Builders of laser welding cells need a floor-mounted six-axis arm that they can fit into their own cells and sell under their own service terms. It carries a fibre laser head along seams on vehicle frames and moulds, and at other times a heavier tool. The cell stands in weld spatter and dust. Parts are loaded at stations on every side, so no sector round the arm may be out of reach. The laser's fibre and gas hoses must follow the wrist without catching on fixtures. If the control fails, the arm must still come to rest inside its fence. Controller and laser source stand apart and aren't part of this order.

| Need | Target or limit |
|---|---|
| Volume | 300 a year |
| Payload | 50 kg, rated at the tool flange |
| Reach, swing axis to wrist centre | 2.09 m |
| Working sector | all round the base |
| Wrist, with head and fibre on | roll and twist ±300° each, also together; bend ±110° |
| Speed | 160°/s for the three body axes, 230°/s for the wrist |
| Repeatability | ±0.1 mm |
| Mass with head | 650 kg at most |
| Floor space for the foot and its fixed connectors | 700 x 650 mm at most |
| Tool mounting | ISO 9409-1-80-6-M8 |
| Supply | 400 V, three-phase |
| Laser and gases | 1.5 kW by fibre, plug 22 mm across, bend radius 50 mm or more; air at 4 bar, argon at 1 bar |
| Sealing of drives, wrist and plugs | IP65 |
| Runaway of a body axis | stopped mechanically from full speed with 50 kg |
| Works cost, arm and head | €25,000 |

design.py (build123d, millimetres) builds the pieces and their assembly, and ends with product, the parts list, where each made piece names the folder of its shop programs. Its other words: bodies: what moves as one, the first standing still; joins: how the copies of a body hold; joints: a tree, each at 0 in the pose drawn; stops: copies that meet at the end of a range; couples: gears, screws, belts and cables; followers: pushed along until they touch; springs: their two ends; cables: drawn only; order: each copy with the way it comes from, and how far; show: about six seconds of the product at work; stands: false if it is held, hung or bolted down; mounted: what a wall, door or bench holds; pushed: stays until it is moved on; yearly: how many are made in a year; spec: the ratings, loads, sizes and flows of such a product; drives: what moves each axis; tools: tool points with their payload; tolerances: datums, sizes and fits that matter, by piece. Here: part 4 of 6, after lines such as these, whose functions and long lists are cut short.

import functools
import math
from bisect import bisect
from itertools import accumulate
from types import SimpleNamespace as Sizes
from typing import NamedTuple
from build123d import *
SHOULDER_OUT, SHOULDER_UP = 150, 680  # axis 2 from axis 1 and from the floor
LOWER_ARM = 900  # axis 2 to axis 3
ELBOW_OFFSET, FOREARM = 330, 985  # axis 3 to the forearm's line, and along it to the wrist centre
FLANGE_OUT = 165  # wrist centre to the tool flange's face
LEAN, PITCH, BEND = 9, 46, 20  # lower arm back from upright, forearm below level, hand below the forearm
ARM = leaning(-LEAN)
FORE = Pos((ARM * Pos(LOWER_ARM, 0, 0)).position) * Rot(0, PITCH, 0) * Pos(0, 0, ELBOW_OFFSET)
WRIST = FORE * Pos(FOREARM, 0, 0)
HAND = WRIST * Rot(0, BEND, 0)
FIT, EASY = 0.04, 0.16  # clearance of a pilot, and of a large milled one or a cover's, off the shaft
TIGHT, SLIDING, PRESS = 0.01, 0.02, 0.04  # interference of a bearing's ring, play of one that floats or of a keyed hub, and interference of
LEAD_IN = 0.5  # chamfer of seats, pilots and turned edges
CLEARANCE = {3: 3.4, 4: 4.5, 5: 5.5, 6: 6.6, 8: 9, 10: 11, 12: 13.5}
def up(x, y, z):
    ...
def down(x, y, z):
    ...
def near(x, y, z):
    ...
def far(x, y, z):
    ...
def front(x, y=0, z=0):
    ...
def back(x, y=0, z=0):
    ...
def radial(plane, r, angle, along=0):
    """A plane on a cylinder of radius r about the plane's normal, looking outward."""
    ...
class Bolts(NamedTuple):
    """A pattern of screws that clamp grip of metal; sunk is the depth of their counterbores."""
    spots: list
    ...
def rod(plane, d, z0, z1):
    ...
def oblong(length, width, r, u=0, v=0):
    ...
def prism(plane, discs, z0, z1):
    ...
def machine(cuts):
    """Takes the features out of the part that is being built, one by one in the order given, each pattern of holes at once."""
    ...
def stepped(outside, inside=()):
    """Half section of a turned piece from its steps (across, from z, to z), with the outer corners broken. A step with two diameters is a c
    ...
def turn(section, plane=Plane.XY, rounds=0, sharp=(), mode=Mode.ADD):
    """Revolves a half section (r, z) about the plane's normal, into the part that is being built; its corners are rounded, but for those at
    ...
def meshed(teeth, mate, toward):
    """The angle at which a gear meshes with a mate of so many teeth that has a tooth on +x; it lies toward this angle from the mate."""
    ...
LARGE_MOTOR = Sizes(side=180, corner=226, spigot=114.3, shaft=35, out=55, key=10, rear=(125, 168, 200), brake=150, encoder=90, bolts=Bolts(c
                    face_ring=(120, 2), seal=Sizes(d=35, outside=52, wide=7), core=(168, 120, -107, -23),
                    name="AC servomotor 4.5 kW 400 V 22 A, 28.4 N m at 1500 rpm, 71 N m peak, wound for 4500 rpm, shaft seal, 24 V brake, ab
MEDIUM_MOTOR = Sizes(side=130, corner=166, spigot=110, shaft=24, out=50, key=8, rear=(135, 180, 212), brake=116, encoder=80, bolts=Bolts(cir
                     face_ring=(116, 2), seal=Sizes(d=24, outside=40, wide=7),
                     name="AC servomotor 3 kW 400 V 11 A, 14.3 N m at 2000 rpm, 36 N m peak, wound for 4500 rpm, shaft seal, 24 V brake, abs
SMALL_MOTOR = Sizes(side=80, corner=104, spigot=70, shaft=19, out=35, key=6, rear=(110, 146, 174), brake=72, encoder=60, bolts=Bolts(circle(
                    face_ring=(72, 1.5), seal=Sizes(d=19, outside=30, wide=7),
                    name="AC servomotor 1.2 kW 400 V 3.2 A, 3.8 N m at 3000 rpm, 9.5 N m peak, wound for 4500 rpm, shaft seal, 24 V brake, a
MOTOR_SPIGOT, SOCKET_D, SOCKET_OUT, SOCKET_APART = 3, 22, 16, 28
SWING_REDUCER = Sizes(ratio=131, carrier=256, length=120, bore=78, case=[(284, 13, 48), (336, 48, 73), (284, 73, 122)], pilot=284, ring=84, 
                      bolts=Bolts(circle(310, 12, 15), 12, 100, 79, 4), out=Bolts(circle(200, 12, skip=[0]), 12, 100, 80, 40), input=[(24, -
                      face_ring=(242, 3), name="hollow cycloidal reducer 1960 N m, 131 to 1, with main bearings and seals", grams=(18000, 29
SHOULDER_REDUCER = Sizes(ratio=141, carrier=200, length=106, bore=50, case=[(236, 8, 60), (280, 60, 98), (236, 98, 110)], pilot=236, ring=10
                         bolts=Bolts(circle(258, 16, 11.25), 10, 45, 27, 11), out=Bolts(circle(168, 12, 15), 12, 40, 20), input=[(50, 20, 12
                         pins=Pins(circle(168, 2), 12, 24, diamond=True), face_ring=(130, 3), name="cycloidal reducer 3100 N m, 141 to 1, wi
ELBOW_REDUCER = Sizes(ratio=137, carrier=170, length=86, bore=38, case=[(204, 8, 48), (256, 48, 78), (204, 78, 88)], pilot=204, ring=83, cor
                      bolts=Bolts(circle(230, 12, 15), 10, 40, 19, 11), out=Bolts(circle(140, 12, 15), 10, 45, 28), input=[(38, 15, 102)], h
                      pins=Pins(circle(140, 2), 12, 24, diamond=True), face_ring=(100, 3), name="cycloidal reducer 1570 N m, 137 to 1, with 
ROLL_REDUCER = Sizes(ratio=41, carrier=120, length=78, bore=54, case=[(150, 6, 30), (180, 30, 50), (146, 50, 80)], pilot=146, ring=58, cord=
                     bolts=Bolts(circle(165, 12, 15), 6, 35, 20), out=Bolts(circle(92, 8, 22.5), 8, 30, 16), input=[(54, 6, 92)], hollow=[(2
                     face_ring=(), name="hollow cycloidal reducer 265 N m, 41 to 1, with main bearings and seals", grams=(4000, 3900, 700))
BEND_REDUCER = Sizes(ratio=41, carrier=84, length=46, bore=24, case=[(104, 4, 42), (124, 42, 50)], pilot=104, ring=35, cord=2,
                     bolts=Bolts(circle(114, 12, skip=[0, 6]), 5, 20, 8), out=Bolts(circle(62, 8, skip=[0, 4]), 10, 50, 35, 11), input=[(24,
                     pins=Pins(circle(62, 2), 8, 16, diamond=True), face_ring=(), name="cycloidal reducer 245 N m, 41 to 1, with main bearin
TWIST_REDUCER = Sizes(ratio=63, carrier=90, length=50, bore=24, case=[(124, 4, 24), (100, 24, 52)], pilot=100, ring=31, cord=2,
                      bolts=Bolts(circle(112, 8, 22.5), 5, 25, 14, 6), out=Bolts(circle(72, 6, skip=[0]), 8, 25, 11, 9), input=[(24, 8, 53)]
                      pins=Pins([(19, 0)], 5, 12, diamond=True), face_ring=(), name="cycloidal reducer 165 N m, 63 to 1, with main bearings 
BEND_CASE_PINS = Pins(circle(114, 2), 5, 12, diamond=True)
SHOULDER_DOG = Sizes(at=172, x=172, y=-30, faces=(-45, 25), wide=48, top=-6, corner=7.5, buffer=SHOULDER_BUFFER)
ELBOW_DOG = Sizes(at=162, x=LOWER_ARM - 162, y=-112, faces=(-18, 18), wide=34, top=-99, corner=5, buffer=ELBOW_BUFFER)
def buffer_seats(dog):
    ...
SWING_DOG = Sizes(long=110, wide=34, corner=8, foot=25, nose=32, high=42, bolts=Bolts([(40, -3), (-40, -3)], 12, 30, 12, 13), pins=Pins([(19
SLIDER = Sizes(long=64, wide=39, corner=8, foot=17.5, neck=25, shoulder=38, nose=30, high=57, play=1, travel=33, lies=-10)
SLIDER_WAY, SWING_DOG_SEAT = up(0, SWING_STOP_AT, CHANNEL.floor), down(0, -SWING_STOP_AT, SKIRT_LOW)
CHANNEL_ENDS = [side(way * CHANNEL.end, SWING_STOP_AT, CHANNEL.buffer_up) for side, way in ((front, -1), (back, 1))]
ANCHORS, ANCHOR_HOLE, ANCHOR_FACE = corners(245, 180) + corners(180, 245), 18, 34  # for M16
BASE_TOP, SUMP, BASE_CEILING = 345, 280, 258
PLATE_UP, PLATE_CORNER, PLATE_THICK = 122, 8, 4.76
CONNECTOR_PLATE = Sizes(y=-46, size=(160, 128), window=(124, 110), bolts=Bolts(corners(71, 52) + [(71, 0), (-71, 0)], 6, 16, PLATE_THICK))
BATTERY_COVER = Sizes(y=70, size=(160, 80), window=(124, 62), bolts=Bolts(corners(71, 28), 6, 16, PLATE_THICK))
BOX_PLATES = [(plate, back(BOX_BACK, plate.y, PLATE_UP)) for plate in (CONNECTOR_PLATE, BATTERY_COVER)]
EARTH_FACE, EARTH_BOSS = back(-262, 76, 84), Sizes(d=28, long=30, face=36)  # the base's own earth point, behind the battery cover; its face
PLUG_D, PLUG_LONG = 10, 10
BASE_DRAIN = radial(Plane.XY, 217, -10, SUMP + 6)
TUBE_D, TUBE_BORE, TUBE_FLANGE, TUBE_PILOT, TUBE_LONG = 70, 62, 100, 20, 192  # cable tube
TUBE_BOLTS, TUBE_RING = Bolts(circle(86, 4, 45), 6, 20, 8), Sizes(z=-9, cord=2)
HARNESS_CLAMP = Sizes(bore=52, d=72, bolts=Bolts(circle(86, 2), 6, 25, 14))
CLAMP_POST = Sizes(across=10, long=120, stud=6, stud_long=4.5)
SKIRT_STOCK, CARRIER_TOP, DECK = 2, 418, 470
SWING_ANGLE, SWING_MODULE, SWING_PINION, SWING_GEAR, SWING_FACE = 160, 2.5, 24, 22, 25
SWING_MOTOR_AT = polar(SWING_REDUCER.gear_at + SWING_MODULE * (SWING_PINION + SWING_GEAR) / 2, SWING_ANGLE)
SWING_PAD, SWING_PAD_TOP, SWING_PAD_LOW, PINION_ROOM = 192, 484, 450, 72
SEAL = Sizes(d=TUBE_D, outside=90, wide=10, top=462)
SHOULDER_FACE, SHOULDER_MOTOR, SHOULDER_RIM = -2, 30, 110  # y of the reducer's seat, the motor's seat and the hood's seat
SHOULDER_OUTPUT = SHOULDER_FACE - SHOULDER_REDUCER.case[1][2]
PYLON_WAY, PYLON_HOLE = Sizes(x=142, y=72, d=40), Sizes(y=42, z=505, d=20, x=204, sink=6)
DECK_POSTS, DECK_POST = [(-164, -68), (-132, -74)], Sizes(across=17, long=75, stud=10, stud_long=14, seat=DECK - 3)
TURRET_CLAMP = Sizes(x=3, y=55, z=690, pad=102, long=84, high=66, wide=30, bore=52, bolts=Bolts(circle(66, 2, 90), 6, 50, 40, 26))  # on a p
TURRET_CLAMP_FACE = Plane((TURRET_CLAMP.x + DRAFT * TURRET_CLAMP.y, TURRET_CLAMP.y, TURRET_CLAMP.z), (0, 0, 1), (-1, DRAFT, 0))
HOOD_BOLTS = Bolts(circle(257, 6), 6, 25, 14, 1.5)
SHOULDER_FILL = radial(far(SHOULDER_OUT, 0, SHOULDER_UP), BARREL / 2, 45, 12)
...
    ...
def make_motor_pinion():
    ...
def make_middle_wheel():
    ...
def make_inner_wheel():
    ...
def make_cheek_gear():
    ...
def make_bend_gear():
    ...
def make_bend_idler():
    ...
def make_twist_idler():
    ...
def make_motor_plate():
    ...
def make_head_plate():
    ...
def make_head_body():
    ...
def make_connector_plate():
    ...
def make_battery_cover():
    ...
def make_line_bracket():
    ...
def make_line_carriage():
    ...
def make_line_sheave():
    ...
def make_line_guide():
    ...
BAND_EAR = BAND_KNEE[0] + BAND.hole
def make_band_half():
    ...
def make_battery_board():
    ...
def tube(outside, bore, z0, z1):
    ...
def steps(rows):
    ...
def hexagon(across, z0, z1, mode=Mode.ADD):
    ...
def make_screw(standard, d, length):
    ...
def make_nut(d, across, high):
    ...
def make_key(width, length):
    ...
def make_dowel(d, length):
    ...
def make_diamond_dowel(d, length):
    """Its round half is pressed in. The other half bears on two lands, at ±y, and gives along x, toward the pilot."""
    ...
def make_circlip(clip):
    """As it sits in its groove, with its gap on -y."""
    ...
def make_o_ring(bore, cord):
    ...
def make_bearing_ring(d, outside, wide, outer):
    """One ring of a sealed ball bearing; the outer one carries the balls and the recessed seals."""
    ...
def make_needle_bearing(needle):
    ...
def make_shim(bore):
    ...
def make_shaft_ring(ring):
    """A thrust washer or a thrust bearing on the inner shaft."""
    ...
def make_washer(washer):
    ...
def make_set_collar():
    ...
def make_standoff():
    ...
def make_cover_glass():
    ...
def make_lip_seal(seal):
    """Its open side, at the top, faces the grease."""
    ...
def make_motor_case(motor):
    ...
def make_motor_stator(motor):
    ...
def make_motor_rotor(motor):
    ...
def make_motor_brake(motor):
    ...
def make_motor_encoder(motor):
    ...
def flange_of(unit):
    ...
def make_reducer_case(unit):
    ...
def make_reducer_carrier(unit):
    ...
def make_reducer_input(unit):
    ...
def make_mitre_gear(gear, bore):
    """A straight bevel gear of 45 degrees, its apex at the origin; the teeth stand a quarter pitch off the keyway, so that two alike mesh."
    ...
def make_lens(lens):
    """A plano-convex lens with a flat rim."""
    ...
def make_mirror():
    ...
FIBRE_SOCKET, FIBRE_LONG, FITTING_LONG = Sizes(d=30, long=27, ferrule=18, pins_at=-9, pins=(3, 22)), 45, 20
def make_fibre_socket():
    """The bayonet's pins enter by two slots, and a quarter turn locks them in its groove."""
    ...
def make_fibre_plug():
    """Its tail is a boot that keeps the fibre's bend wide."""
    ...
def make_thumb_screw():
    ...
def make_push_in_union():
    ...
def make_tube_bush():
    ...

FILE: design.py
def make_push_in_fitting():
    with BuildPart() as fitting:
        hexagon(10, 0, 6)
        turn(stepped([(5, -4, 0), (10, 0, FITTING_LONG - 3), (12, FITTING_LONG - 3, FITTING_LONG)]))
        Hole(1.25)
    return fitting.part


CLAMP_POST_HOLE = HARNESS_CLAMP.bolts._replace(spots=[(0, 0)]).tapped(up(0, 0, CLAMP_POST.long))
BRACKET_POST_HOLE = BRACKET_BOLTS._replace(spots=[(0, 0)]).tapped(up(0, 0, BRACKET_POST.long))


def make_post(sizes, *holes):
    with BuildPart() as post:
        hexagon(sizes.across, 0, sizes.long)
        add(rod(Plane.XY, sizes.stud, -sizes.stud_long, 0))
        machine(holes)
    return post.part


def make_hole_plug():
    return turned([(0, -9), (PYLON_HOLE.d / 2 + 0.3, -9), (PYLON_HOLE.d / 2 + 0.3, 0), (14, 0), (13, 2.5), (0, 3.5)])


def make_socket():
    length, width, thick, high = SOCKET_FLANGE
    with BuildPart() as socket:
        with BuildSketch():
            RectangleRounded(length, width, 4)
            with Locations(*SOCKET_BOLTS.spots):
                Circle(CLEARANCE[SOCKET_BOLTS.d] / 2, mode=Mode.SUBTRACT)
        extrude(amount=thick)
        add(prism(Plane.XY, oblong(93, 43, 5), 0, high))
        add(prism(Plane.XY, oblong(76, 57, 3), 12, high - 4))  # the room of its locking levers
        add(prism(Plane.XY, oblong(SOCKET_CUT[0] - 2, SOCKET_CUT[1] - 1, 3), -SOCKET_BACK, 0))
        add(prism(Plane.XY, oblong(80, 34, 3), high - 8, high), mode=Mode.SUBTRACT)
    return socket.part


SOCKET_BACK, GLAND_BACK = 20, 8


def make_gland():
    with BuildPart() as gland:
        hexagon(15, 0, 3.5)
        turn([(0, -GLAND_BACK), *steps([(12, -GLAND_BACK, 5.5), (16.7, 5.5, 16)]), (6, 22), (0, 22)])
        Hole(3.25)
    return gland.part


def make_split_gland():
    with BuildPart() as gland:
        hexagon(FIBRE_GLAND.across, 0, 6)
        turn([(0, -FIBRE_GLAND.back), *steps([(FIBRE_GLAND.thread, -FIBRE_GLAND.back, 8), (FIBRE_GLAND.across, 8, 18)]), (14, 22), (0, 22)])
        Hole(3.25)
    return gland.part


def make_earth_stud():
    return turned(stepped([(EARTH_STUD.d, 0, EARTH_STUD.long)]))


def make_toothed_washer():
    with BuildPart() as washer:
        with BuildSketch():
            Circle(EARTH_WASHER.d / 2)
            Circle(EARTH_WASHER.hole / 2, mode=Mode.SUBTRACT)
            with PolarLocations(EARTH_WASHER.d / 2, EARTH_WASHER.teeth):
                Rectangle(2.4, 1.2, mode=Mode.SUBTRACT)
        extrude(amount=EARTH_WASHER.thick)
    return washer.part


def make_earth_lug():
    lug, end = EARTH_LUG, EARTH_LUG.long - EARTH_LUG.wide / 2
    with BuildPart() as terminal:
        add(prism(Plane.XY, [(0, 0, lug.wide / 2), (end - lug.barrel, 0, lug.tube / 2 - 0.5)], 0, lug.thick))
        add(rod(front(end, 0, lug.tube / 2), lug.tube, -lug.barrel, 0))
        add([rod(front(end, 0, lug.tube / 2), lug.bore, -lug.barrel, 0), rod(Plane.XY, EARTH_STUD.d + 0.3, 0, lug.thick)], mode=Mode.SUBTRACT)
    return terminal.part


def make_harness_clamp():
    ears = HARNESS_CLAMP.bolts
    with BuildPart() as clamp:
        add(prism(Plane.XY, [(*ears.spots[0], 10), (0, HARNESS_CLAMP.d / 2 - 30, 30), (*ears.spots[1], 10), (0, 30 - HARNESS_CLAMP.d / 2, 30)], 0, ears.grip))
        add(rod(Plane.XY, HARNESS_CLAMP.d, 0, ears.grip))
        Hole(HARNESS_CLAMP.bore / 2)
        machine([ears.passed(up(0, 0, ears.grip))])
    return clamp.part


def make_block_clamp(block):
    with BuildPart() as clamp:
        Box(block.wide, block.long, block.high, align=(Align.CENTER, Align.CENTER, Align.MIN))
        fillet(clamp.edges().filter_by(Axis.Z), 4)
        add(rod(front(0, 0, block.high / 2), block.bore, -block.wide, block.wide), mode=Mode.SUBTRACT)
        machine([block.bolts.passed(up(0, 0, block.high))])
    return clamp.part


def make_core_plug():
    return turned(stepped([(ARM_PORT + BUNG_SQUEEZE, -BUNG_LONG, 2)], [(ARM_PORT - 10, -BUNG_LONG, -2), (0, -2, 2)]))


def make_grommet():
    tail, long = CHIN_PORT.tail
    return turned(stepped([(CHIN_PORT.d + BUNG_SQUEEZE, -BUNG_LONG, 0), (tail, 0, long)], [(CHIN_PORT.bore, -BUNG_LONG, long)]))


def make_cable_tie():
    r = CHIN_PORT.tail[0] / 2 - 0.3
    with BuildPart() as tie:
        turn(tube(2 * r + 2.6, 2 * r, -2.4, 2.4))
        with Locations((r + 3.2, 0)):
            Box(5.5, 8, 8)
    return tie.part


def make_shoulder_screw(long):
    screw, (neck, relief), (head, high) = SHOULDER_SCREW, SHOULDER_SCREW.neck, SHOULDER_SCREW.head
    with BuildPart() as pin:
        turn([(0, -screw.tip), *steps([(screw.thread, -screw.tip, -relief), (neck, -relief, 0), (screw.d, 0, long), (head, long, long + high)]), (0, long + high)])
        chamfer([pin.edges().sort_by(Axis.Z)[end] for end in (0, -1)], LEAD_IN)
        hexagon(screw.key, long + 0.4 * high, long + high, Mode.SUBTRACT)
    return pin.part


def make_insert():
    return turned(tube(INSERT.d, SHOULDER_SCREW.thread, -INSERT.long, 0))


def make_wire_eye():
    """A round thimble; the wire rope is swaged in a loop round its groove."""
    eye, cheek = WIRE_EYE, (WIRE_EYE.thick - WIRE_EYE.groove) / 2
    return turned(stepped([(eye.d, 0, cheek), (eye.root, cheek, eye.thick - cheek), (eye.d, eye.thick - cheek, eye.thick)], [(eye.hole, 0, eye.thick)]))


def make_spring_reel():
    with BuildPart() as reel:
        turn(stepped([(REEL.d, 0, REEL.high)]))
        add(prism(Plane.XY, [(u, v, REEL.ear) for u, v in REEL.bolts.spots], 0, REEL.bolts.grip))
        add(rod(REEL_MOUTH, REEL.nozzle, -REEL.mouth, 0))
        machine([REEL.bolts.passed(up(0, 0, REEL.bolts.grip))])
    return reel.part


def make_hose_clip():
    """A P-clip: its eye lies beyond the tab, along x."""
    with BuildPart() as clip:
        with BuildSketch():
            with Locations((CLIP_OUT, 0)):
                Circle(CLIP_D / 2 + CLIP_THICK)
            with Locations((3, CLIP_THICK / 2)):
                Rectangle(20, CLIP_THICK)
            with Locations((CLIP_OUT, 0)):
                Circle(CLIP_D / 2, mode=Mode.SUBTRACT)
        extrude(amount=CLIP_WIDE / 2, both=True)
        add(rod(far(0, 0, 0), CLEARANCE[BAND.screw], -1, 3), mode=Mode.SUBTRACT)
    return clip.part


# ================================================================== where the pieces sit
def seat(frame, plane, angle=0):
    """A plane of a link as a place in the product, turned about its normal."""
    return frame * plane.location * Rot(0, 0, angle)


def along(z):
    return Pos(0, 0, z)


FLOOR, OVER = Location(), Rot(180, 0, 0)
TUBE = along(SUMP)
SWING_CASE = seat(FLOOR, down(0, 0, CARRIER_TOP))
SWING_CARRIER = SWING_CASE * Rot(0, 0, -SWING_ANGLE)
SWING_INPUT = SWING_CARRIER * Pos(SWING_REDUCER.gear_at, 0) * Rot(0, 0, 180 / SWING_GEAR)
SWING_DRIVE, SWING_ROTOR = (seat(FLOOR, down(*SWING_MOTOR_AT, SWING_PAD_TOP), angle) for angle in (-90, -SWING_ANGLE))
SLIDER_SEAT, DOG_SEAT = seat(FLOOR, SLIDER_WAY) * Pos(SLIDER.lies, 0), seat(FLOOR, SWING_DOG_SEAT)
BUFFERS = {"Swing": [seat(FLOOR, end) for end in CHANNEL_ENDS], **{axis: [seat(ARM, face) for face in buffer_seats(dog)] for axis, dog in (("Shoulder", SHOULDER_DOG), ("Elbow", ELBOW_DOG))}}
SHOULDER_CASE, SHOULDER_CARRIER = seat(FLOOR, far(SHOULDER_OUT, SHOULDER_OUTPUT, SHOULDER_UP)), seat(ARM, far(0, SHOULDER_OUTPUT, 0))
SHOULDER_ROTOR = seat(FLOOR, near(SHOULDER_OUT, SHOULDER_MOTOR, SHOULDER_UP))
SHOULDER_DRIVE = SHOULDER_ROTOR * Rot(0, 0, -90)
ELBOW_CASE, ELBOW_CARRIER = seat(FORE, far(0, ELBOW_HUB.output, -ELBOW_OFFSET)), seat(ARM, far(LOWER_ARM, ELBOW_HUB.output, 0))
ELBOW_ROTOR = seat(FORE, near(0, ELBOW_MOTOR, -ELBOW_OFFSET))
ELBOW_DRIVE = ELBOW_ROTOR * Rot(0, 0, 90)
HOODS = [seat(FLOOR, far(SHOULDER_OUT, SHOULDER_RIM, SHOULDER_UP)), seat(FORE, far(0, ELBOW_RIM, -ELBOW_OFFSET))]
SHOULDER_LID, ELBOW_LID, HOUSING_LID = seat(ARM, near(0, SHOULDER_HUB.floor, 0)), seat(ARM, near(LOWER_ARM, ELBOW_HUB.floor, 0)), seat(FORE, near(COVER_AT[0], COVER_FACE, COVER_AT[1]))

NOSE_FACE = seat(FORE, front(HOUSING_FRONT))
WRIST_DRIVES = ROLL_DRIVE, BEND_DRIVE, TWIST_DRIVE = [NOSE_FACE * Pos(u, v) for u, v in WRIST_MOTORS]
BEND_ROTOR, TWIST_ROTOR = (place * Rot(0, 0, meshed(REAR_PINION, REAR_WHEEL, angle)) for place, angle in ((BEND_DRIVE, REAR_ANGLE), (TWIST_DRIVE, -REAR_ANGLE)))
ROLL_ROTOR = ROLL_DRIVE
BEND_PINION_SEAT, TWIST_PINION_SEAT = BEND_ROTOR * along(BEND_PLANE - HOUSING_FRONT), TWIST_ROTOR * along(TWIST_PLANE + REAR_FACE - HOUSING_FRONT) * OVER
MIDDLE_WHEEL_SEAT, INNER_WHEEL_SEAT, WEB = seat(FORE, back(BEND_PLANE + REAR_FACE)), seat(FORE, front(TWIST_PLANE)), seat(FORE, back(FOREARM_WEB[0]))
OUTER, ROLL = seat(FORE, front(ROLL_PLANE)), seat(FORE, back(ROLL_OUTPUT))
COLLAR_SEAT, NECK_SEAT = seat(FORE, front(COLLAR.x0)), seat(FORE, front(ROLL_OUTPUT))
AXIAL, NEAR_CROSS, FAR_CROSS = seat(WRIST, back(CROSS)), seat(WRIST, near(CROSS, 0, 0)), seat(WRIST, far(CROSS, 0, 0))
BEND_AXLE, PIVOT_AXLE, PIVOT = seat(WRIST, near(0, 0, 0)), seat(WRIST, far(0, 0, 0)), seat(HAND, far(0, 0, 0))
BEND_CASE, BEND_CARRIER = BEND_AXLE * along(BEND_OUTPUT), seat(HAND, near(0, -BEND_OUTPUT, 0))
PIVOT_SHAFT = PIVOT_AXLE * Rot(0, 0, 90)  # with a gap of its gear toward the idler
CROSS_SHAFTS = {"bend cross": NEAR_CROSS, "twist cross": FAR_CROSS, "twist pivot": PIVOT_SHAFT}
IDLERS = {"bend idler": seat(WRIST, near(NEAR_IDLERS[0], 0, 0), 180 / BEND_IDLER), **{name: seat(WRIST, far(x, 0, 0)) for name, x in zip(("rear idler", "front idler"), FAR_IDLERS)}}
TOOL_AXIS, TWIST = seat(HAND, front(0)), seat(HAND, back(TWIST_OUTPUT))
TWIST_INPUT = TOOL_AXIS * Rot(0, 0, BEND)  # its mitre gear has rolled round the one on the pivot
SMALL_MITRES = {"twist shaft": AXIAL, "twist cross": FAR_CROSS, "twist pivot": PIVOT_SHAFT, "twist input": TWIST_INPUT}
FLANGE, TOOL = TOOL_AXIS * along(TWIST_OUTPUT), TOOL_AXIS * along(FLANGE_OUT)
HEAD_FOOT = TOOL * along(ADAPTER_THICK)
HEAD = HEAD_FOOT * along(HEAD_PLATE[2])
LENS_MOUNT, FIBRE_MOUNT = HEAD * along(BODY_LONG), seat(HEAD, COLLIMATOR_FACE)
SPACER_SEAT, NOZZLE_SEAT = LENS_MOUNT * along(SPACER_AT) * Rot(0, 0, 45), LENS_MOUNT * along(SPACER_AT + SPACER_LONG) * Rot(0, 0, GAS_PIPE.angle)
FIBRE_SEAT, UNION_SEAT = FIBRE_MOUNT * along(COLLIMATOR_LONG), NOZZLE_SEAT * Pos(GAS_PIPE.out, 0, GAS_PIPE.end + GAS_UNION.socket) * OVER
DRAWER_SEAT, THUMB_SEAT = LENS_MOUNT * along(DRAWER_SLOT.z + DRAWER.thick / 2) * OVER, seat(LENS_MOUNT, radial(Plane.XY, DRAWER.wide / 2 + THUMB_SCREW.long, 180, DRAWER_SLOT.z))
GLASS_SEAT, FITTING = DRAWER_SEAT * along(DRAWER.thick - DRAWER.pocket), seat(LENS_MOUNT, AIR_PORT.offset(-PORT_FACE[1]))
BAND_SEAT = seat(FORE, front(BAND.at), BAND.angle)
EAR = BAND.gap + BAND.thick
CLIP_SEAT = BAND_SEAT * Pos(BAND_EAR, EAR)
BAND_NUTS = [seat(BAND_SEAT, near(x, -EAR, 0)) for x in (BAND_EAR, -BAND_EAR)]
TURRET_CLAMP_SEAT, CHIN_MOUTH, BRACKET = seat(FLOOR, TURRET_CLAMP_FACE), seat(FORE, far(CHIN_PORT.x, CHIN_PORT.y, CHIN_PORT.z)), seat(FORE, BRACKET_BACK)
ARM_MOUTHS, ARM_CLAMP_SEAT = [seat(ARM, far(x, y, 0)) for x, y in ARM_PORTS.items()], seat(ARM, far(ARM_CLAMP.x, ARM_CLAMP.seat, ARM_CLAMP.z))
PANEL, HATCH = (seat(FLOOR, face) for _, face in BOX_PLATES)
PANEL_FACE = PANEL * along(PLATE_THICK)
BOARD_SEAT = seat(HATCH, down(0, 0, PLATE_THICK - POST_LONG), 180)
POST_FEET = PANEL * OVER
CLAMP_SEAT = POST_FEET * along(CLAMP_POST.long)
GLANDS = [seat(BRACKET, GLAND_FACE) * Pos(u, v) for u, v in LINE_GLANDS]
BRACKET_SPACERS = [BRACKET * Pos(*CLIP_BOLTS.spots[0], PLATE_THICK), BRACKET * Pos(*STAY_BOLTS.spots[0], -BRACKET_SPACER.thick)]
CLIP_SEATS = [CLIP_SEAT, seat(BRACKET_SPACERS[0], front(0, 0, BRACKET_SPACER.thick), -90)]
GUIDES = [place * Pos(CLIP_OUT, 0) for place in CLIP_SEATS]
CARRIAGE_SEAT, REEL_SEAT = BRACKET * Pos(SHEAVE_AT - CARRIAGE.pins / 2, TAKE_UP.v, -CARRIAGE.foot), BRACKET * Pos(*REEL_AT, PLATE_THICK)
INSERTS = [CARRIAGE_SEAT * Pos(u, v, CARRIAGE_HIGH) for u, v in CARRIAGE_PINS]
CARRIAGE_PIN_SEATS = SHEAVE_SEAT, KEEPER_SEAT = [place * along(CARRIAGE_WASHER.thick) for place in INSERTS]
ANCHORS = [BRACKET * Pos(*ANCHOR_AT, PLATE_THICK), seat(TOOL, ANCHOR_HOLE.plane.offset(-ANCHOR_HOLE.sink[1]))]
WIRE_EYES = [ANCHORS[0] * Rot(0, 0, 180), seat(TOOL, ANCHOR_HOLE.plane, -90)]  # each swivels on its pin
BRACKET_NUTS = [BRACKET * Pos(u, v) * OVER for u, v in (ANCHOR_AT, *CLIP_BOLTS.spots)] + [REEL_SEAT * Pos(u, v, -PLATE_THICK) * OVER for u, v in REEL.bolts.spots]

EARTHS = PLATE_EARTH, BASE_EARTH = seat(PANEL, down(*EARTH_AT, 0), 90), seat(FLOOR, EARTH_FACE, -90)  # at each the toothed washer lies under the lug, on bare metal
EARTH_LUGS = [place * along(EARTH_WASHER.thick) for place in EARTHS]

REDUCERS = {"Swing": (SWING_REDUCER, SWING_CASE), "Shoulder": (SHOULDER_REDUCER, SHOULDER_CASE), "Elbow": (ELBOW_REDUCER, ELBOW_CASE),
            "Roll": (ROLL_REDUCER, ROLL), "Bend": (BEND_REDUCER, BEND_CASE), "Twist": (TWIST_REDUCER, TWIST)}
MOTORS = {"Large": (LARGE_MOTOR, [SWING_DRIVE, SHOULDER_DRIVE], [SWING_ROTOR, SHOULDER_ROTOR]), "Medium": (MEDIUM_MOTOR, [ELBOW_DRIVE], [ELBOW_ROTOR]),
          "Small": (SMALL_MOTOR, WRIST_DRIVES, [ROLL_ROTOR, BEND_ROTOR, TWIST_ROTOR])}  # sizes, places of the cases and of the rotors


def key_in(shaft, cut):
    return seat(shaft, cut.plane)


KEYED = {  # the shaft of each body of the wrist's trains, with its keyseats
    "bend input": (BEND_CASE, BEND_INPUT_CUTS[:1]), "bend cross": (NEAR_CROSS, BEND_CROSS_CUTS[:2]), "bend shaft": (AXIAL, MIDDLE_SHAFT_CUTS), "twist input": (TWIST_INPUT, TWIST_SHAFT_CUTS),
    "twist pivot": (PIVOT_SHAFT, TWIST_CROSS_CUTS[:2]), "twist cross": (FAR_CROSS, TWIST_CROSS_CUTS[:2]), "twist shaft": (AXIAL, INNER_SHAFT_CUTS)}
KEY_NAMES = {4: "Small key", CROSS_END.key: "Cross key", INPUT_END.key: "Input key"}


def keys(width):
    return [key_in(shaft, cut) * make_key(width, cut.length) for shaft, cuts in KEYED.values() for cut in cuts if cut.width == width]


def bolted(bolts, *faces):
    return (bolts.standard, bolts.d, bolts.length), [face * Pos(u, v, bolts.grip) for face in faces for u, v in bolts.spots]


def set_screw(d, hub, shaft_d, z, angle=90):
    """A set screw whose tip bears on a shaft."""
    long = {4: 4, 5: 8, 8: 8}[d]
    return ("ISO4026", d, long), [seat(hub, radial(Plane.XY, shaft_d / 2 + long, angle, z))]


def gear_screw(gear, place):
    return set_screw(gear.screw, place, gear.bore[0][0], gear.screw_at)


def plugged(*ports):
    return ("ISO4026", PLUG_D, PLUG_LONG), [port * along(-1) for port in ports]


def flange_face(unit, case):
    """The face that a reducer's case is screwed to, looking toward the screws' heads."""
    _, z0, z1 = flange_of(unit)
    return case * (along(z0) if unit is BEND_REDUCER else along(z1) * (Location() if unit is SWING_REDUCER else OVER))


SMALL_COVERS = [place * along(SMALL_COVER.face) for place in (NEAR_CROSS, FAR_CROSS, PIVOT_AXLE)]

# Cap screws are class 12.9 with a zinc flake coat, tightened to 129 N m (M12), 73 (M10), 37 (M8), 15.6 (M6) and 9 (M5), and to two thirds of that in aluminium.
# Those of the bend reducer's case, whose threads in the aluminium are long, get the whole torque.
# Screws are set with thread-locker, which also seals those whose holes open into a greased room; joints without an O-ring get liquid gasket.
# Each greased room is filled with its second plug out, to nine tenths: the air that is left takes up the warm grease.
SCREWED = {  # each screwed joint: its body, the screws' size and their places
    "cable tube": ("base", *bolted(TUBE_BOLTS, TUBE)),
    "swing case": ("base", *bolted(SWING_REDUCER.bolts, flange_face(SWING_REDUCER, SWING_CASE))),
    "harness clamp": ("base", *bolted(HARNESS_CLAMP.bolts, CLAMP_SEAT)),
    "drain": ("base", *plugged(BASE_DRAIN.location)),
    "panel": ("base", *bolted(CONNECTOR_PLATE.bolts, PANEL)),
    "battery cover": ("base", *bolted(BATTERY_COVER.bolts, HATCH)),
    "earth": ("base", *bolted(EARTH_SCREW, BASE_EARTH)),
    "sockets": ("base", *bolted(SOCKET_BOLTS, *(PANEL_FACE * Pos(u, v) for u, v in SOCKETS))),
    "board": ("base", *bolted(Bolts(BOARD_POSTS, 3, 6, BOARD[2]), BOARD_SEAT)),
    "swing carrier": ("turret", *bolted(SWING_REDUCER.out, SWING_CARRIER)),
    "swing motor": ("turret", *bolted(LARGE_MOTOR.bolts, SWING_DRIVE * OVER)),
    "swing fill": ("turret", *plugged(SWING_FILL.location)),
    "swing pinion": ("swing rotor", *gear_screw(SWING_GEARING, SWING_ROTOR)),
    "swing dog": ("turret", *bolted(SWING_DOG.bolts, DOG_SEAT)),
    "turret clamp": ("turret", *bolted(TURRET_CLAMP.bolts, TURRET_CLAMP_SEAT)),
    "shoulder case": ("turret", *bolted(SHOULDER_REDUCER.bolts, flange_face(SHOULDER_REDUCER, SHOULDER_CASE))),
    "shoulder motor": ("turret", *bolted(LARGE_MOTOR.bolts, SHOULDER_DRIVE * OVER)),
    "shoulder hood": ("turret", *bolted(HOOD_BOLTS, HOODS[0])),
    "shoulder fill": ("turret", *plugged(SHOULDER_FILL.location)),
    "shoulder carrier": ("lower arm", *bolted(SHOULDER_REDUCER.out, SHOULDER_CARRIER * OVER)),
    "shoulder cover": ("lower arm", *bolted(SHOULDER_COVER_BOLTS, SHOULDER_LID)),
    "elbow carrier": ("lower arm", *bolted(ELBOW_REDUCER.out, ELBOW_CARRIER * OVER)),
    "arm clamp": ("lower arm", *bolted(ARM_CLAMP.bolts, ARM_CLAMP_SEAT)),
    "arm plugs": ("lower arm", *plugged(SHOULDER_LID * along(SHOULDER_COVER_TOP), ELBOW_LID * along(ELBOW_DISC_TOP))),
    "elbow case": ("elbow", *bolted(ELBOW_REDUCER.bolts, flange_face(ELBOW_REDUCER, ELBOW_CASE))),
    "elbow motor": ("elbow", *bolted(MEDIUM_MOTOR.bolts, ELBOW_DRIVE * OVER)),
    "elbow hood": ("elbow", *bolted(HOOD_BOLTS, HOODS[1])),
    "elbow fill": ("elbow", *plugged(seat(FORE, ELBOW_FILL))),
    "housing cover": ("elbow", *bolted(COVER_BOLTS, HOUSING_LID)),
    "crown": ("elbow", ("ISO4762", CROWN_SCREW.d, CROWN_SCREW.length), [seat(FORE, CROWN_HOLE)]),
    "wrist motors": ("elbow", *bolted(SMALL_MOTOR.bolts, *(place * OVER for place in WRIST_DRIVES))),
    "forearm": ("elbow", *bolted(FOREARM_BOLTS, NOSE_FACE)),
    "forearm ports": ("elbow", *plugged(*(seat(FORE, port) for port in (KEY_PORT, *FOREARM_PORTS)))),
    "wheel bearing": ("elbow", *bolted(OUTER_BEARING_BOLTS, WEB)),
    "line bracket": ("elbow", *bolted(BRACKET_BOLTS, BRACKET)),
    "roll case": ("elbow", *bolted(ROLL_REDUCER.bolts, flange_face(ROLL_REDUCER, ROLL))),
    "collar": ("elbow", ("ISO10642", 5, COLLAR_SCREW), [seat(COLLAR_SEAT, cut.plane.offset(-HEAD_SINK)) for cut in COLLAR_CUTS]),
    "band": ("elbow", ("ISO4762", BAND.screw, BAND.screw_long), [seat(BAND_SEAT, far(BAND_EAR, EAR + CLIP_THICK, 0)), seat(BAND_SEAT, far(-BAND_EAR, EAR, 0))]),
    "bracket stay": ("elbow", *bolted(STAY_BOLTS, BRACKET)),
    "bracket clip": ("elbow", *bolted(CLIP_BOLTS, BRACKET)),
    "reel": ("elbow", *bolted(REEL.bolts, REEL_SEAT)),
    "roll pinion": ("roll rotor", *gear_screw(ROLL_GEARING, ROLL_ROTOR)),
    "bend pinion": ("bend rotor", *gear_screw(MOTOR_GEARING, BEND_PINION_SEAT)),
    "twist pinion": ("twist rotor", *gear_screw(MOTOR_GEARING, TWIST_PINION_SEAT)),
    "middle wheel": ("bend shaft", *gear_screw(MIDDLE_GEARING, MIDDLE_WHEEL_SEAT)),
    "inner wheel": ("twist shaft", *gear_screw(INNER_GEARING, INNER_WHEEL_SEAT)),
    "roll carrier": ("wrist", *bolted(ROLL_REDUCER.out, NECK_SEAT)),
    "neck": ("wrist", *bolted(NECK_BOLTS, seat(WRIST, front(NECK_FRONT)))),
    "axial cartridge": ("wrist", *bolted(CARTRIDGE.bolts, AXIAL * along(AXIAL_FLANGE))),
    "cross cartridges": ("wrist", *bolted(CARTRIDGE.bolts, NEAR_CROSS * along(CARTRIDGE.seat), FAR_CROSS * along(CARTRIDGE.seat))),
    "bend case": ("wrist", *bolted(BEND_REDUCER.bolts, flange_face(BEND_REDUCER, BEND_CASE))),
    "bend cover": ("wrist", *bolted(LARGE_COVER.bolts, BEND_AXLE * along(LARGE_COVER.face))),
    "pulley covers": ("wrist", *bolted(SMALL_COVER.bolts, *SMALL_COVERS)),
    "wrist ports": ("wrist", *plugged(*(seat(WRIST, port) for port in WRIST_PORTS))),
    "middle mitre": ("bend shaft", *set_screw(LARGE_MITRE.screw, AXIAL, MIDDLE_D, LARGE_MITRE.screw_at)),
    "set collar": ("bend shaft", *set_screw(SET_COLLAR.screw, AXIAL, MIDDLE_D, AXIAL_END + SET_COLLAR.screw_at)),
    "bend cross mitre": ("bend cross", *set_screw(LARGE_MITRE.screw, NEAR_CROSS, CROSS_D - SLIDING, LARGE_MITRE.screw_at)),
    **{f"{name} mitre": (name, *set_screw(SMALL_MITRE.screw, place, SHAFT_D if place is AXIAL else SLIP, SMALL_MITRE.screw_at)) for name, place in SMALL_MITRES.items()},
    **{f"{name} gear": (name, *bolted(CROSS_END.screw, place * along(CROSS_END.y))) for name, place in CROSS_SHAFTS.items()},
    "bend input gear": ("bend input", *bolted(INPUT_END.screw, BEND_AXLE * along(INPUT_END.y))),
    "bend carrier": ("hand", *bolted(BEND_REDUCER.out, BEND_CARRIER)),
    "trunnion": ("hand", *bolted(TRUNNION.bolts, PIVOT * along(HAND_HALF))),
    "retainer": ("hand", *bolted(RETAINER.bolts, TOOL_AXIS * along(RETAINER.seat))),
    "hand ports": ("hand", *plugged(*(seat(HAND, port) for port in HAND_PORTS))),
    "twist case": ("hand", *bolted(TWIST_REDUCER.bolts, flange_face(TWIST_REDUCER, TWIST))),
    "twist carrier": ("flange", *bolted(TWIST_REDUCER.out, FLANGE)),
    "adapter": ("flange", *bolted(TOOL_BOLTS, TOOL)),
    "head plate": ("flange", *bolted(HEAD_BOLTS, HEAD_FOOT)),
    "head body": ("flange", *bolted(BODY_BOLTS, HEAD * OVER)),
    "mirror": ("flange", *bolted(MIRROR_BOLTS, HEAD * OVER)),
    "lens barrel": ("flange", *bolted(BARREL_BOLTS, LENS_MOUNT)),
    "collimator": ("flange", *bolted(COLLIMATOR_BOLTS, FIBRE_MOUNT)),
    "spacer": ("flange", *set_screw(5, LENS_MOUNT, SPACER_D - FIT, SPACER_SCREW.z, SPACER_SCREW.angle)),
    "nozzle": ("flange", *set_screw(4, SPACER_SEAT, NOZZLE_PILOT - FIT, SPACER_LONG - 5)),
}
DOWELLED = {  # each dowelled joint: its body, the piece that the dowels are pressed into, their pattern, and that piece's face
    "swing dog": ("turret", "Swing dog-1", SWING_DOG.pins, DOG_SEAT * OVER),
    "shoulder carrier": ("lower arm", "Shoulder reducer carrier-1", SHOULDER_REDUCER.pins, SHOULDER_CARRIER * OVER),
    "elbow carrier": ("lower arm", "Elbow reducer carrier-1", ELBOW_REDUCER.pins, ELBOW_CARRIER * OVER),
    "tool": ("flange", "Tool flange-1", FLANGE_PIN, TOOL),
    "bend carrier": ("hand", "Tilting housing-1", BEND_REDUCER.pins, BEND_CARRIER),
    "neck": ("wrist", "Wrist neck-1", NECK_PINS, NECK_SEAT * along(NECK_LONG)),
    "bend case": ("wrist", "Wrist body-1", BEND_CASE_PINS, BEND_AXLE * along(CARTRIDGE.seat)),
    "twist carrier": ("flange", "Twist reducer carrier-1", TWIST_REDUCER.pins, FLANGE),
    "head body": ("flange", "Head body-1", BODY_PINS, HEAD * OVER),
    "mirror": ("flange", "Mirror-1", MIRROR_PIN, HEAD * OVER),
}
DOWEL_NAMES = {16: "Dog dowel", 5: "Small dowel"}
DIAMOND_NAMES = {12: "Carrier dowel", 8: "Short dowel", 5: "Clocking dowel"}


def dowel_name(pins):
    return (DIAMOND_NAMES if pins.diamond else DOWEL_NAMES)[pins.d]


def dowels(d, over=0, diamond=False):
    make = make_diamond_dowel if diamond else make_dowel
    return [face * Pos(u, v, -pins.length / 2) * Rot(0, 0, math.degrees(math.atan2(v, u))) * make(d + over, pins.length)
            for _, _, pins, face in DOWELLED.values() if (pins.d, pins.diamond) == (d, diamond) for u, v in pins.spots]


def screw_name(standard, d, length):
    return {"ISO4762": "Cap", "ISO7380": "Button", "ISO10642": "Countersunk", "ISO4026": "Set"}[standard] + f" screw M{d}x{length}"


def screw_places(*size):
    return [place for _, kind, places in SCREWED.values() if kind == size for place in places]


def screws(standard, d, length):
    return [place * make_screw(standard, d, length) for place in screw_places(standard, d, length)]


def o_ring_of(unit):
    return ring_groove(unit.pilot, unit.ring, unit.cord)[0], unit.cord


CROSS_BEARING_SEATS = [place * along(z) for place in (NEAR_CROSS, FAR_CROSS, PIVOT_AXLE) for z in CROSS_BEARINGS]
MIDDLE_BEARING_SEATS, IDLER_BEARING_SEATS = [AXIAL * along(z) for z in MIDDLE_BEARINGS], [place * along(CHEEK_PLANE) for place in IDLERS.values()]
OUTER_BEARING_SEAT = seat(FORE, front(FOREARM_WEB[0]))
FACE_RINGS = {  # the unit and its faces, looking out of it
    "Large motor": (LARGE_MOTOR, [SWING_DRIVE, SHOULDER_DRIVE]), "Medium motor": (MEDIUM_MOTOR, [ELBOW_DRIVE]), "Small motor": (SMALL_MOTOR, WRIST_DRIVES), "Swing carrier": (SWING_REDUCER, [SWING_CARRIER * OVER]),
    "Shoulder carrier": (SHOULDER_REDUCER, [SHOULDER_CARRIER * OVER]), "Elbow carrier": (ELBOW_REDUCER, [ELBOW_CARRIER * OVER])}
COVER_RINGS = {  # the groove, the ring's sizes and the covers' places
    "Shoulder cover": (SHOULDER_GROOVE, HUB_RING, [SHOULDER_LID]), "Elbow disc": (ELBOW_GROOVE, HUB_RING, [ELBOW_LID]),
    "Bend cover": (cover_groove(LARGE_COVER), CHEEK_RING, [BEND_AXLE * along(LARGE_COVER.face)]), "Pulley cover": (cover_groove(SMALL_COVER), CHEEK_RING, SMALL_COVERS)}
LENS_RINGS = {"Focus": (33, LENS_CORD), "Collimator": (21, LENS_CORD), "Drawer": (21, LENS_CORD)}


def motor_seals(size):
    motor, cases, _ = MOTORS[size]
    return [place * along(MOTOR_SPIGOT - motor.seal.wide) * make_lip_seal(motor.seal) for place in cases]


def face_rings(name):
    unit, faces = FACE_RINGS[name]
    return [face * along(-0.4 * unit.face_ring[1]) * make_o_ring(*unit.face_ring) for face in faces]


def cover_rings(name):
    groove, ring, places = COVER_RINGS[name]
    return [place * along(ring.z) * make_o_ring(groove[0], ring.cord) for place in places]


if __name__ == "__main__":
    hood, cartridge, cross_shaft_piece, band_half = make_motor_hood(), make_cross_cartridge(), make_twist_cross_shaft(), make_band_half()
    pulley_cover, small_mitre = make_pulley_cover(), make_mitre_gear(SMALL_MITRE, SHAFT_D)
    motor_pinion, cheek_wheel, twist_idler, idler_pin = make_motor_pinion(), make_cheek_gear(), make_twist_idler(), make_idler_pin()
    assembly = Compound(children=[
        make_base(),  # Base-1
        make_turret(),  # Turret-1
        *[place * hood for place in HOODS],  # Motor hood
        ARM * make_lower_arm(),  # Lower arm-1
        FORE * make_elbow_housing(),  # Elbow housing-1
        FORE * make_forearm(),  # Forearm-1
        WRIST * make_wrist_body(),  # Wrist body-1
        HAND * make_tilting_housing(),  # Tilting housing-1
        TUBE * make_cable_tube(),  # Cable tube-1
        SLIDER_SEAT * make_stop_slider(),  # Stop slider-1
        DOG_SEAT * make_swing_dog(),  # Swing dog-1
        *[place * make_swing_buffer() for place in BUFFERS["Swing"]],  # Swing buffer
        *[place * make_shoulder_buffer() for place in BUFFERS["Shoulder"]],  # Shoulder buffer
        *[place * make_elbow_buffer() for place in BUFFERS["Elbow"]],  # Elbow buffer
        SWING_ROTOR * make_swing_pinion(),  # Swing pinion-1
        SHOULDER_LID * make_shoulder_cover(),  # Shoulder cover-1
        ELBOW_LID * make_elbow_disc(),  # Elbow disc-1
        HOUSING_LID * make_housing_cover(),  # Housing cover-1
        NOSE_FACE * make_motor_plate(),  # Motor plate-1
        ROLL_ROTOR * make_roll_pinion(),  # Roll pinion-1
        OUTER * OVER * make_roll_wheel(),  # Roll wheel-1

        *[place * motor_pinion for place in (BEND_PINION_SEAT, TWIST_PINION_SEAT)],  # Motor pinion
        MIDDLE_WHEEL_SEAT * make_middle_wheel(),  # Middle wheel-1
        INNER_WHEEL_SEAT * make_inner_wheel(),  # Inner wheel-1
        OUTER * make_outer_shaft(),  # Outer shaft-1
        AXIAL * make_middle_shaft(),  # Middle shaft-1
        AXIAL * make_inner_shaft(),  # Inner shaft-1
        COLLAR_SEAT * make_collar(),  # Collar-1
        NECK_SEAT * make_wrist_neck(),  # Wrist neck-1
        AXIAL * make_axial_cartridge(),  # Axial cartridge-1
        *[place * cartridge for place in (NEAR_CROSS, FAR_CROSS)],  # Cross cartridge
        NEAR_CROSS * make_bend_cross_shaft(),  # Bend cross shaft-1
        *[place * cross_shaft_piece for place in (FAR_CROSS, PIVOT_SHAFT)],  # Twist cross shaft
        *[place * make_cross_spacer() for place in CROSS_SHAFTS.values()],  # Cross spacer
        *[place * cheek_wheel for place in (NEAR_CROSS, FAR_CROSS, PIVOT_SHAFT)],  # Cheek gear
        BEND_AXLE * make_bend_gear(),  # Bend gear-1
        IDLERS["bend idler"] * make_bend_idler(),  # Bend idler-1
        *[IDLERS[name] * twist_idler for name in ("rear idler", "front idler")],  # Twist idler
        *[place * idler_pin for place in IDLERS.values()],  # Idler pin
        PIVOT * make_trunnion(),  # Trunnion-1
        TWIST_INPUT * make_twist_shaft(),  # Twist shaft-1
        TOOL_AXIS * make_bearing_retainer(),  # Bearing retainer-1
        BEND_AXLE * along(LARGE_COVER.face) * make_bend_cover(),  # Bend cover-1
        *[place * pulley_cover for place in SMALL_COVERS],  # Pulley cover
        FLANGE * make_tool_flange(),  # Tool flange-1
        TOOL * make_head_adapter(),  # Head adapter-1
        HEAD_FOOT * make_head_plate(),  # Head plate-1
        HEAD * make_head_body(),  # Head body-1
        FIBRE_MOUNT * make_collimator(),  # Collimator-1
        LENS_MOUNT * make_lens_barrel(),  # Lens barrel-1
        DRAWER_SEAT * make_glass_drawer(),  # Glass drawer-1
        SPACER_SEAT * make_slotted_spacer(),  # Slotted spacer-1
        NOZZLE_SEAT * make_gas_nozzle(),  # Gas nozzle-1
        NOZZLE_SEAT * make_gas_pipe(),  # Gas pipe-1
        BRACKET * make_line_bracket(),  # Line bracket-1
        CARRIAGE_SEAT * make_line_carriage(),  # Line carriage-1
        SHEAVE_SEAT * make_line_sheave(),  # Line sheave-1
        *[place * make_line_guide() for place in GUIDES],  # Line guide
        PANEL * make_connector_plate(),  # Connector plate-1
        HATCH * make_battery_cover(),  # Battery cover-1
        BOARD_SEAT * make_battery_board(),  # Battery board-1

        *[place * make_motor_case(LARGE_MOTOR) for place in MOTORS["Large"][1]],  # Large motor case
        *[place * make_motor_stator(LARGE_MOTOR) for place in MOTORS["Large"][1]],  # Large motor stator
        *[place * make_motor_rotor(LARGE_MOTOR) for place in MOTORS["Large"][2]],  # Large motor rotor
        *[place * make_motor_brake(LARGE_MOTOR) for place in MOTORS["Large"][1]],  # Large motor brake
        *[place * make_motor_encoder(LARGE_MOTOR) for place in MOTORS["Large"][1]],  # Large motor encoder
        *motor_seals("Large"),  # Large motor seal
        ELBOW_DRIVE * make_motor_case(MEDIUM_MOTOR),  # Medium motor case-1
        ELBOW_DRIVE * make_motor_stator(MEDIUM_MOTOR),  # Medium motor stator-1
        ELBOW_ROTOR * make_motor_rotor(MEDIUM_MOTOR),  # Medium motor rotor-1
        ELBOW_DRIVE * make_motor_brake(MEDIUM_MOTOR),  # Medium motor brake-1
        ELBOW_DRIVE * make_motor_encoder(MEDIUM_MOTOR),  # Medium motor encoder-1
        *motor_seals("Medium"),  # Medium motor seal
        *[place * make_motor_case(SMALL_MOTOR) for place in WRIST_DRIVES],  # Small motor case
        *[place * make_motor_stator(SMALL_MOTOR) for place in WRIST_DRIVES],  # Small motor stator
        *[place * make_motor_rotor(SMALL_MOTOR) for place in MOTORS["Small"][2]],  # Small motor rotor
        *[place * make_motor_brake(SMALL_MOTOR) for place in WRIST_DRIVES],  # Small motor brake
        *[place * make_motor_encoder(SMALL_MOTOR) for place in WRIST_DRIVES],  # Small motor encoder
        *motor_seals("Small"),  # Small motor seal
        SWING_CASE * make_reducer_case(SWING_REDUCER),  # Swing reducer case-1
        SWING_CARRIER * make_reducer_carrier(SWING_REDUCER),  # Swing reducer carrier-1
        SWING_INPUT * make_reducer_input(SWING_REDUCER),  # Swing reducer input-1
        SHOULDER_CASE * make_reducer_case(SHOULDER_REDUCER),  # Shoulder reducer case-1
        SHOULDER_CARRIER * make_reducer_carrier(SHOULDER_REDUCER),  # Shoulder reducer carrier-1
        SHOULDER_CASE * make_reducer_input(SHOULDER_REDUCER),  # Shoulder reducer input-1
        ELBOW_CASE * make_reducer_case(ELBOW_REDUCER),  # Elbow reducer case-1
        ELBOW_CARRIER * make_reducer_carrier(ELBOW_REDUCER),  # Elbow reducer carrier-1
        ELBOW_CASE * make_reducer_input(ELBOW_REDUCER),  # Elbow reducer input-1
        ROLL * make_reducer_case(ROLL_REDUCER),  # Roll reducer case-1
        ROLL * make_reducer_carrier(ROLL_REDUCER),  # Roll reducer carrier-1
        ROLL * make_reducer_input(ROLL_REDUCER),  # Roll reducer input-1
        BEND_CASE * make_reducer_case(BEND_REDUCER),  # Bend reducer case-1
        BEND_CARRIER * make_reducer_carrier(BEND_REDUCER),  # Bend reducer carrier-1
        BEND_CASE * make_reducer_input(BEND_REDUCER),  # Bend reducer input-1
        TWIST * make_reducer_case(TWIST_REDUCER),  # Twist reducer case-1
        TWIST * make_reducer_carrier(TWIST_REDUCER),  # Twist reducer carrier-1
        TWIST * Rot(0, 0, -BEND) * make_reducer_input(TWIST_REDUCER),  # Twist reducer input-1
        SWING_CASE * along(SWING_REDUCER.ring) * make_o_ring(*o_ring_of(SWING_REDUCER)),  # Swing O-ring-1
        SHOULDER_CASE * along(SHOULDER_REDUCER.ring) * make_o_ring(*o_ring_of(SHOULDER_REDUCER)),  # Shoulder O-ring-1
        ELBOW_CASE * along(ELBOW_REDUCER.ring) * make_o_ring(*o_ring_of(ELBOW_REDUCER)),  # Elbow O-ring-1
        ROLL * along(ROLL_REDUCER.ring) * make_o_ring(*o_ring_of(ROLL_REDUCER)),  # Roll O-ring-1
        BEND_CASE * along(BEND_REDUCER.ring) * make_o_ring(*o_ring_of(BEND_REDUCER)),  # Bend O-ring-1
        TWIST * along(TWIST_REDUCER.ring) * make_o_ring(*o_ring_of(TWIST_REDUCER)),  # Twist O-ring-1
        TUBE * along(TUBE_RING.z) * make_o_ring(TUBE_GROOVE[0], TUBE_RING.cord),  # Tube O-ring-1
        *face_rings("Large motor"),  # Large motor O-ring
        *face_rings("Medium motor"),  # Medium motor O-ring
        *face_rings("Small motor"),  # Small motor O-ring
        *face_rings("Swing carrier"),  # Swing carrier O-ring
        *face_rings("Shoulder carrier"),  # Shoulder carrier O-ring
        *face_rings("Elbow carrier"),  # Elbow carrier O-ring
        *cover_rings("Shoulder cover"),  # Shoulder cover O-ring
        *cover_rings("Elbow disc"),  # Elbow disc O-ring
        *cover_rings("Bend cover"),  # Bend cover O-ring
        *cover_rings("Pulley cover"),  # Pulley cover O-ring
        along(SEAL.top) * OVER * make_lip_seal(SEAL),  # Lip seal-1
        seat(FORE, front(ROLL_SEAL.face - ROLL_SEAL.wide)) * make_lip_seal(ROLL_SEAL),  # Roll seal-1
        WEB * along(-WHEEL_SEAL.deep) * make_lip_seal(WHEEL_SEAL),  # Wheel seal-1
        PIVOT_AXLE * along(PIVOT_SEAL.top - PIVOT_SEAL.wide) * make_lip_seal(PIVOT_SEAL),  # Pivot seal-1
        *[place * OVER * make_lip_seal(MIDDLE_SEAL) for place in (OUTER * along(OUTER_TAIL + MIDDLE_SEAL_SEAT), AXIAL * along(MITRE_SEAL_BACK))],  # Middle seal
        AXIAL * along(MIDDLE_TOE + INNER_SEAL_SEAT - INNER_SEAL.wide) * make_lip_seal(INNER_SEAL),  # Inner seal-1
        NECK_SEAT * along(NECK_SEAL.wide + 1) * OVER * make_lip_seal(NECK_SEAL),  # Neck seal-1

        AXIAL * make_mitre_gear(LARGE_MITRE, MIDDLE_D),  # Hollow mitre gear-1
        NEAR_CROSS * make_mitre_gear(LARGE_MITRE, CROSS_D),  # Large mitre gear-1
        *[place * small_mitre for place in SMALL_MITRES.values()],  # Small mitre gear
        *[place * along(SMALL_MITRE.back - SHIM.thick) * make_shim(SHAFT_D) for place in SMALL_MITRES.values()],  # Shim
        NEAR_CROSS * along(LARGE_MITRE.back - SHIM.thick) * make_shim(CROSS_D),  # Large shim-1
        *[place * along(washer_at(CROSS_END)) * make_washer(CROSS_END.washer) for place in CROSS_SHAFTS.values()],  # End washer
        BEND_AXLE * along(washer_at(INPUT_END)) * make_washer(INPUT_END.washer),  # Input washer-1
        *[WEB * Pos(u, v) * make_washer(BEARING_WASHER) for u, v in OUTER_BEARING_BOLTS.spots],  # Bearing washer
        TWIST_INPUT * along(TWIST_JOURNAL) * make_circlip(SMALL_CIRCLIP),  # Small circlip-1
        OUTER * OVER * make_circlip(LARGE_CIRCLIP),  # Large circlip-1
        *keys(4),  # Small key
        *keys(CROSS_END.key),  # Cross key
        *keys(INPUT_END.key),  # Input key
        *[key_in(OUTER, cut) * make_key(6, OUTER_KEY_LONG) for cut in OUTER_SHAFT_CUTS],  # Large key
        AXIAL * along(AXIAL_END) * make_set_collar(),  # Set collar-1
        AXIAL * along(SMALL_MITRE.back) * make_shaft_ring(THRUST_BEARING),  # Thrust bearing-1
        AXIAL * along(MIDDLE_END) * make_shaft_ring(THRUST_WASHER),  # Thrust washer-1
        *[AXIAL * along(z) * make_needle_bearing(NEEDLE) for z in (MIDDLE_TOE, REAR_NEEDLE_AT)],  # Needle bearing
        AXIAL * along(MIDDLE_END - TAIL_NEEDLE.wide) * make_needle_bearing(TAIL_NEEDLE),  # Tail needle bearing-1
        OUTER * along(OUTER_TAIL) * make_needle_bearing(MIDDLE_NEEDLE),  # Middle needle bearing-1
        OUTER_BEARING_SEAT * Pos(*WRIST_MOTORS[0]) * make_needle_bearing(PINION_NEEDLE),  # Pinion needle bearing-1
        *[place * make_bearing_ring(*BEARINGS["6902"], False) for place in CROSS_BEARING_SEATS],  # Cross bearing inner
        *[place * make_bearing_ring(*BEARINGS["6902"], True) for place in CROSS_BEARING_SEATS],  # Cross bearing outer
        *[place * make_bearing_ring(*BEARINGS["6805"], False) for place in MIDDLE_BEARING_SEATS],  # Middle bearing inner
        *[place * make_bearing_ring(*BEARINGS["6805"], True) for place in MIDDLE_BEARING_SEATS],  # Middle bearing outer
        *[place * make_bearing_ring(*BEARINGS["6003"], False) for place in IDLER_BEARING_SEATS],  # Idler bearing inner
        *[place * make_bearing_ring(*BEARINGS["6003"], True) for place in IDLER_BEARING_SEATS],  # Idler bearing outer
        TOOL_AXIS * along(TWIST_BEARING_AT) * make_bearing_ring(*BEARINGS["6003"], False),  # Twist bearing inner-1
        TOOL_AXIS * along(TWIST_BEARING_AT) * make_bearing_ring(*BEARINGS["6003"], True),  # Twist bearing outer-1
        OUTER_BEARING_SEAT * make_bearing_ring(OUTER_BEARING.d, OUTER_BEARING.outside, OUTER_BEARING.wide, False),  # Wheel bearing inner-1
        OUTER_BEARING_SEAT * make_bearing_ring(OUTER_BEARING.d, OUTER_BEARING.outside, OUTER_BEARING.wide, True),  # Wheel bearing outer-1
        PIVOT * along(PIVOT_AT) * make_bearing_ring(PIVOT_BEARING.d, PIVOT_BEARING.outside, PIVOT_BEARING.wide, False),  # Pivot bearing inner-1
        PIVOT * along(PIVOT_AT) * make_bearing_ring(PIVOT_BEARING.d, PIVOT_BEARING.outside, PIVOT_BEARING.wide, True),  # Pivot bearing outer-1
        *[NOSE_FACE * Pos(u, v, (MOTOR_PLATE - DOWEL_LONG) / 2) * make_dowel(DOWEL_D, DOWEL_LONG) for u, v in FOREARM_DOWELS],  # Forearm dowel
        *dowels(12, diamond=True),  # Carrier dowel
        *dowels(8, diamond=True),  # Short dowel
        *dowels(5, diamond=True),  # Clocking dowel
        *dowels(5),  # Small dowel
        *dowels(16, TIGHT),  # Dog dowel

        HEAD * make_mirror(),  # Mirror-1
        LENS_MOUNT * along(FOCUS_LENS.z) * make_lens(FOCUS_LENS),  # Focus lens-1
        FIBRE_MOUNT * along(COLLIMATING_LENS.z) * make_lens(COLLIMATING_LENS),  # Collimating lens-1
        GLASS_SEAT * make_cover_glass(),  # Cover glass-1
        GLASS_SEAT * along(COVER_GLASS.thick + 0.4 * LENS_CORD) * make_o_ring(*LENS_RINGS["Drawer"]),  # Drawer O-ring-1
        THUMB_SEAT * make_thumb_screw(),  # Thumb screw-1
        LENS_MOUNT * along(FOCUS_LENS.z - 0.4 * LENS_CORD) * make_o_ring(*LENS_RINGS["Focus"]),  # Focus O-ring-1
        FIBRE_MOUNT * along(COLLIMATING_LENS.z - 0.4 * LENS_CORD) * make_o_ring(*LENS_RINGS["Collimator"]),  # Collimator O-ring-1
        FIBRE_SEAT * make_fibre_socket(),  # Fibre socket-1
        FIBRE_SEAT * along(FIBRE_SOCKET.long) * make_fibre_plug(),  # Fibre plug-1
        FITTING * make_push_in_fitting(),  # Push-in fitting-1
        UNION_SEAT * make_push_in_union(),  # Push-in union-1
        *[BAND_SEAT * Rot(0, 0, angle) * band_half for angle in (0, 180)],  # Band clamp
        CLAMP_SEAT * make_harness_clamp(),  # Harness clamp-1
        *[POST_FEET * Pos(u, v) * make_post(CLAMP_POST, CLAMP_POST_HOLE) for u, v in HARNESS_CLAMP.bolts.spots],  # Clamp post
        *[TUBE * end * make_tube_bush() for end in (along(-TUBE_PILOT) * OVER, along(TUBE_LONG))],  # Tube bush
        TURRET_CLAMP_SEAT * make_block_clamp(TURRET_CLAMP),  # Turret clamp-1
        ARM_CLAMP_SEAT * make_block_clamp(ARM_CLAMP),  # Arm clamp-1
        *[place * make_core_plug() for place in ARM_MOUTHS],  # Core plug
        CHIN_MOUTH * make_grommet(),  # Elbow grommet-1
        CHIN_MOUTH * along(CHIN_PORT.tail[1] / 2) * make_cable_tie(),  # Cable tie-1
        *[place * make_hose_clip() for place in CLIP_SEATS],  # Hose clip
        *[BRACKET * Pos(u, v, -BRACKET_POST.long) * make_post(BRACKET_POST, BRACKET_POST_HOLE) for u, v in BRACKET_BOLTS.spots],  # Bracket post
        *[place * make_washer(BRACKET_SPACER) for place in BRACKET_SPACERS],  # Bracket spacer
        *[place * make_nut(CLIP_BOLTS.d, 10, 5.2) for place in BRACKET_NUTS],  # Bracket nut
        REEL_SEAT * make_spring_reel(),  # Spring reel-1
        KEEPER_SEAT * make_wire_eye(),  # Reel eye-1
        *[place * make_insert() for place in INSERTS],  # Carriage insert
        *[place * make_washer(CARRIAGE_WASHER) for place in INSERTS],  # Carriage washer
        *[place * make_shoulder_screw(SHOULDER_SCREW.sheave) for place in CARRIAGE_PIN_SEATS],  # Carriage pin
        *[place * make_shoulder_screw(SHOULDER_SCREW.anchor) for place in ANCHORS],  # Anchor pin
        *[place * make_wire_eye() for place in WIRE_EYES],  # Wire eye
        *[place * make_nut(BAND.screw, 10, 5.2) for place in BAND_NUTS],  # Band nut
        *[Pos(x, y, DECK_POST.seat) * make_post(DECK_POST) for x, y in DECK_POSTS],  # Deck post
        seat(FLOOR, front(PYLON_HOLE.x - PYLON_HOLE.sink, PYLON_HOLE.y, PYLON_HOLE.z)) * make_hole_plug(),  # Hole plug-1
        *[PANEL_FACE * Pos(u, v) * make_socket() for u, v in SOCKETS],  # Panel socket
        GLANDS[0] * make_split_gland(),  # Fibre gland-1

        GLANDS[0] * along(-PLATE_THICK) * OVER * make_nut(FIBRE_GLAND.thread, FIBRE_GLAND.across, FIBRE_GLAND.nut),  # Fibre gland nut-1
        *[place * make_gland() for place in GLANDS[1:]],  # Gland
        *[place * along(-PLATE_THICK) * OVER * make_nut(12, 15, 3) for place in GLANDS[1:]],  # Gland nut
        PLATE_EARTH * along(-PLATE_THICK) * make_earth_stud(),  # Earth stud-1
        *[place * make_toothed_washer() for place in EARTHS],  # Toothed washer
        *[place * make_earth_lug() for place in EARTH_LUGS],  # Earth lug
        PLATE_EARTH * along(EARTH_SCREW.grip) * make_nut(EARTH_STUD.d, 8, 4.7),  # Earth nut-1
        *[BOARD_SEAT * Pos(u, v, -POST_LONG) * make_standoff() for u, v in BOARD_POSTS],  # Standoff

        *screws("ISO4762", 12, 100),  # Cap screw M12x100
        *screws("ISO4762", 12, 40),  # Cap screw M12x40
        *screws("ISO4762", 12, 35),  # Cap screw M12x35
        *screws("ISO4762", 12, 30),  # Cap screw M12x30
        *screws("ISO4762", 12, 12),  # Cap screw M12x12
        *screws("ISO4762", 10, 60),  # Cap screw M10x60
        *screws("ISO4762", 10, 50),  # Cap screw M10x50
        *screws("ISO4762", 10, 45),  # Cap screw M10x45
        *screws("ISO4762", 10, 40),  # Cap screw M10x40
        *screws("ISO4762", 8, 30),  # Cap screw M8x30
        *screws("ISO4762", 8, 25),  # Cap screw M8x25
        *screws("ISO4762", 8, 16),  # Cap screw M8x16
        *screws("ISO4762", 6, 50),  # Cap screw M6x50
        *screws("ISO4762", 6, 35),  # Cap screw M6x35
        *screws("ISO4762", 6, 30),  # Cap screw M6x30
        *screws("ISO4762", 6, 25),  # Cap screw M6x25
        *screws("ISO4762", 6, 20),  # Cap screw M6x20
        *screws("ISO4762", 6, 16),  # Cap screw M6x16
        *screws("ISO4762", 5, 35),  # Cap screw M5x35
        *screws("ISO4762", 5, 25),  # Cap screw M5x25
        *screws("ISO4762", 5, 20),  # Cap screw M5x20
        *screws("ISO4762", 5, 16),  # Cap screw M5x16
        *screws("ISO4762", 4, 40),  # Cap screw M4x40
        *screws("ISO4762", 4, 20),  # Cap screw M4x20
        *screws("ISO4762", 4, 16),  # Cap screw M4x16
        *screws("ISO4762", 4, 12),  # Cap screw M4x12
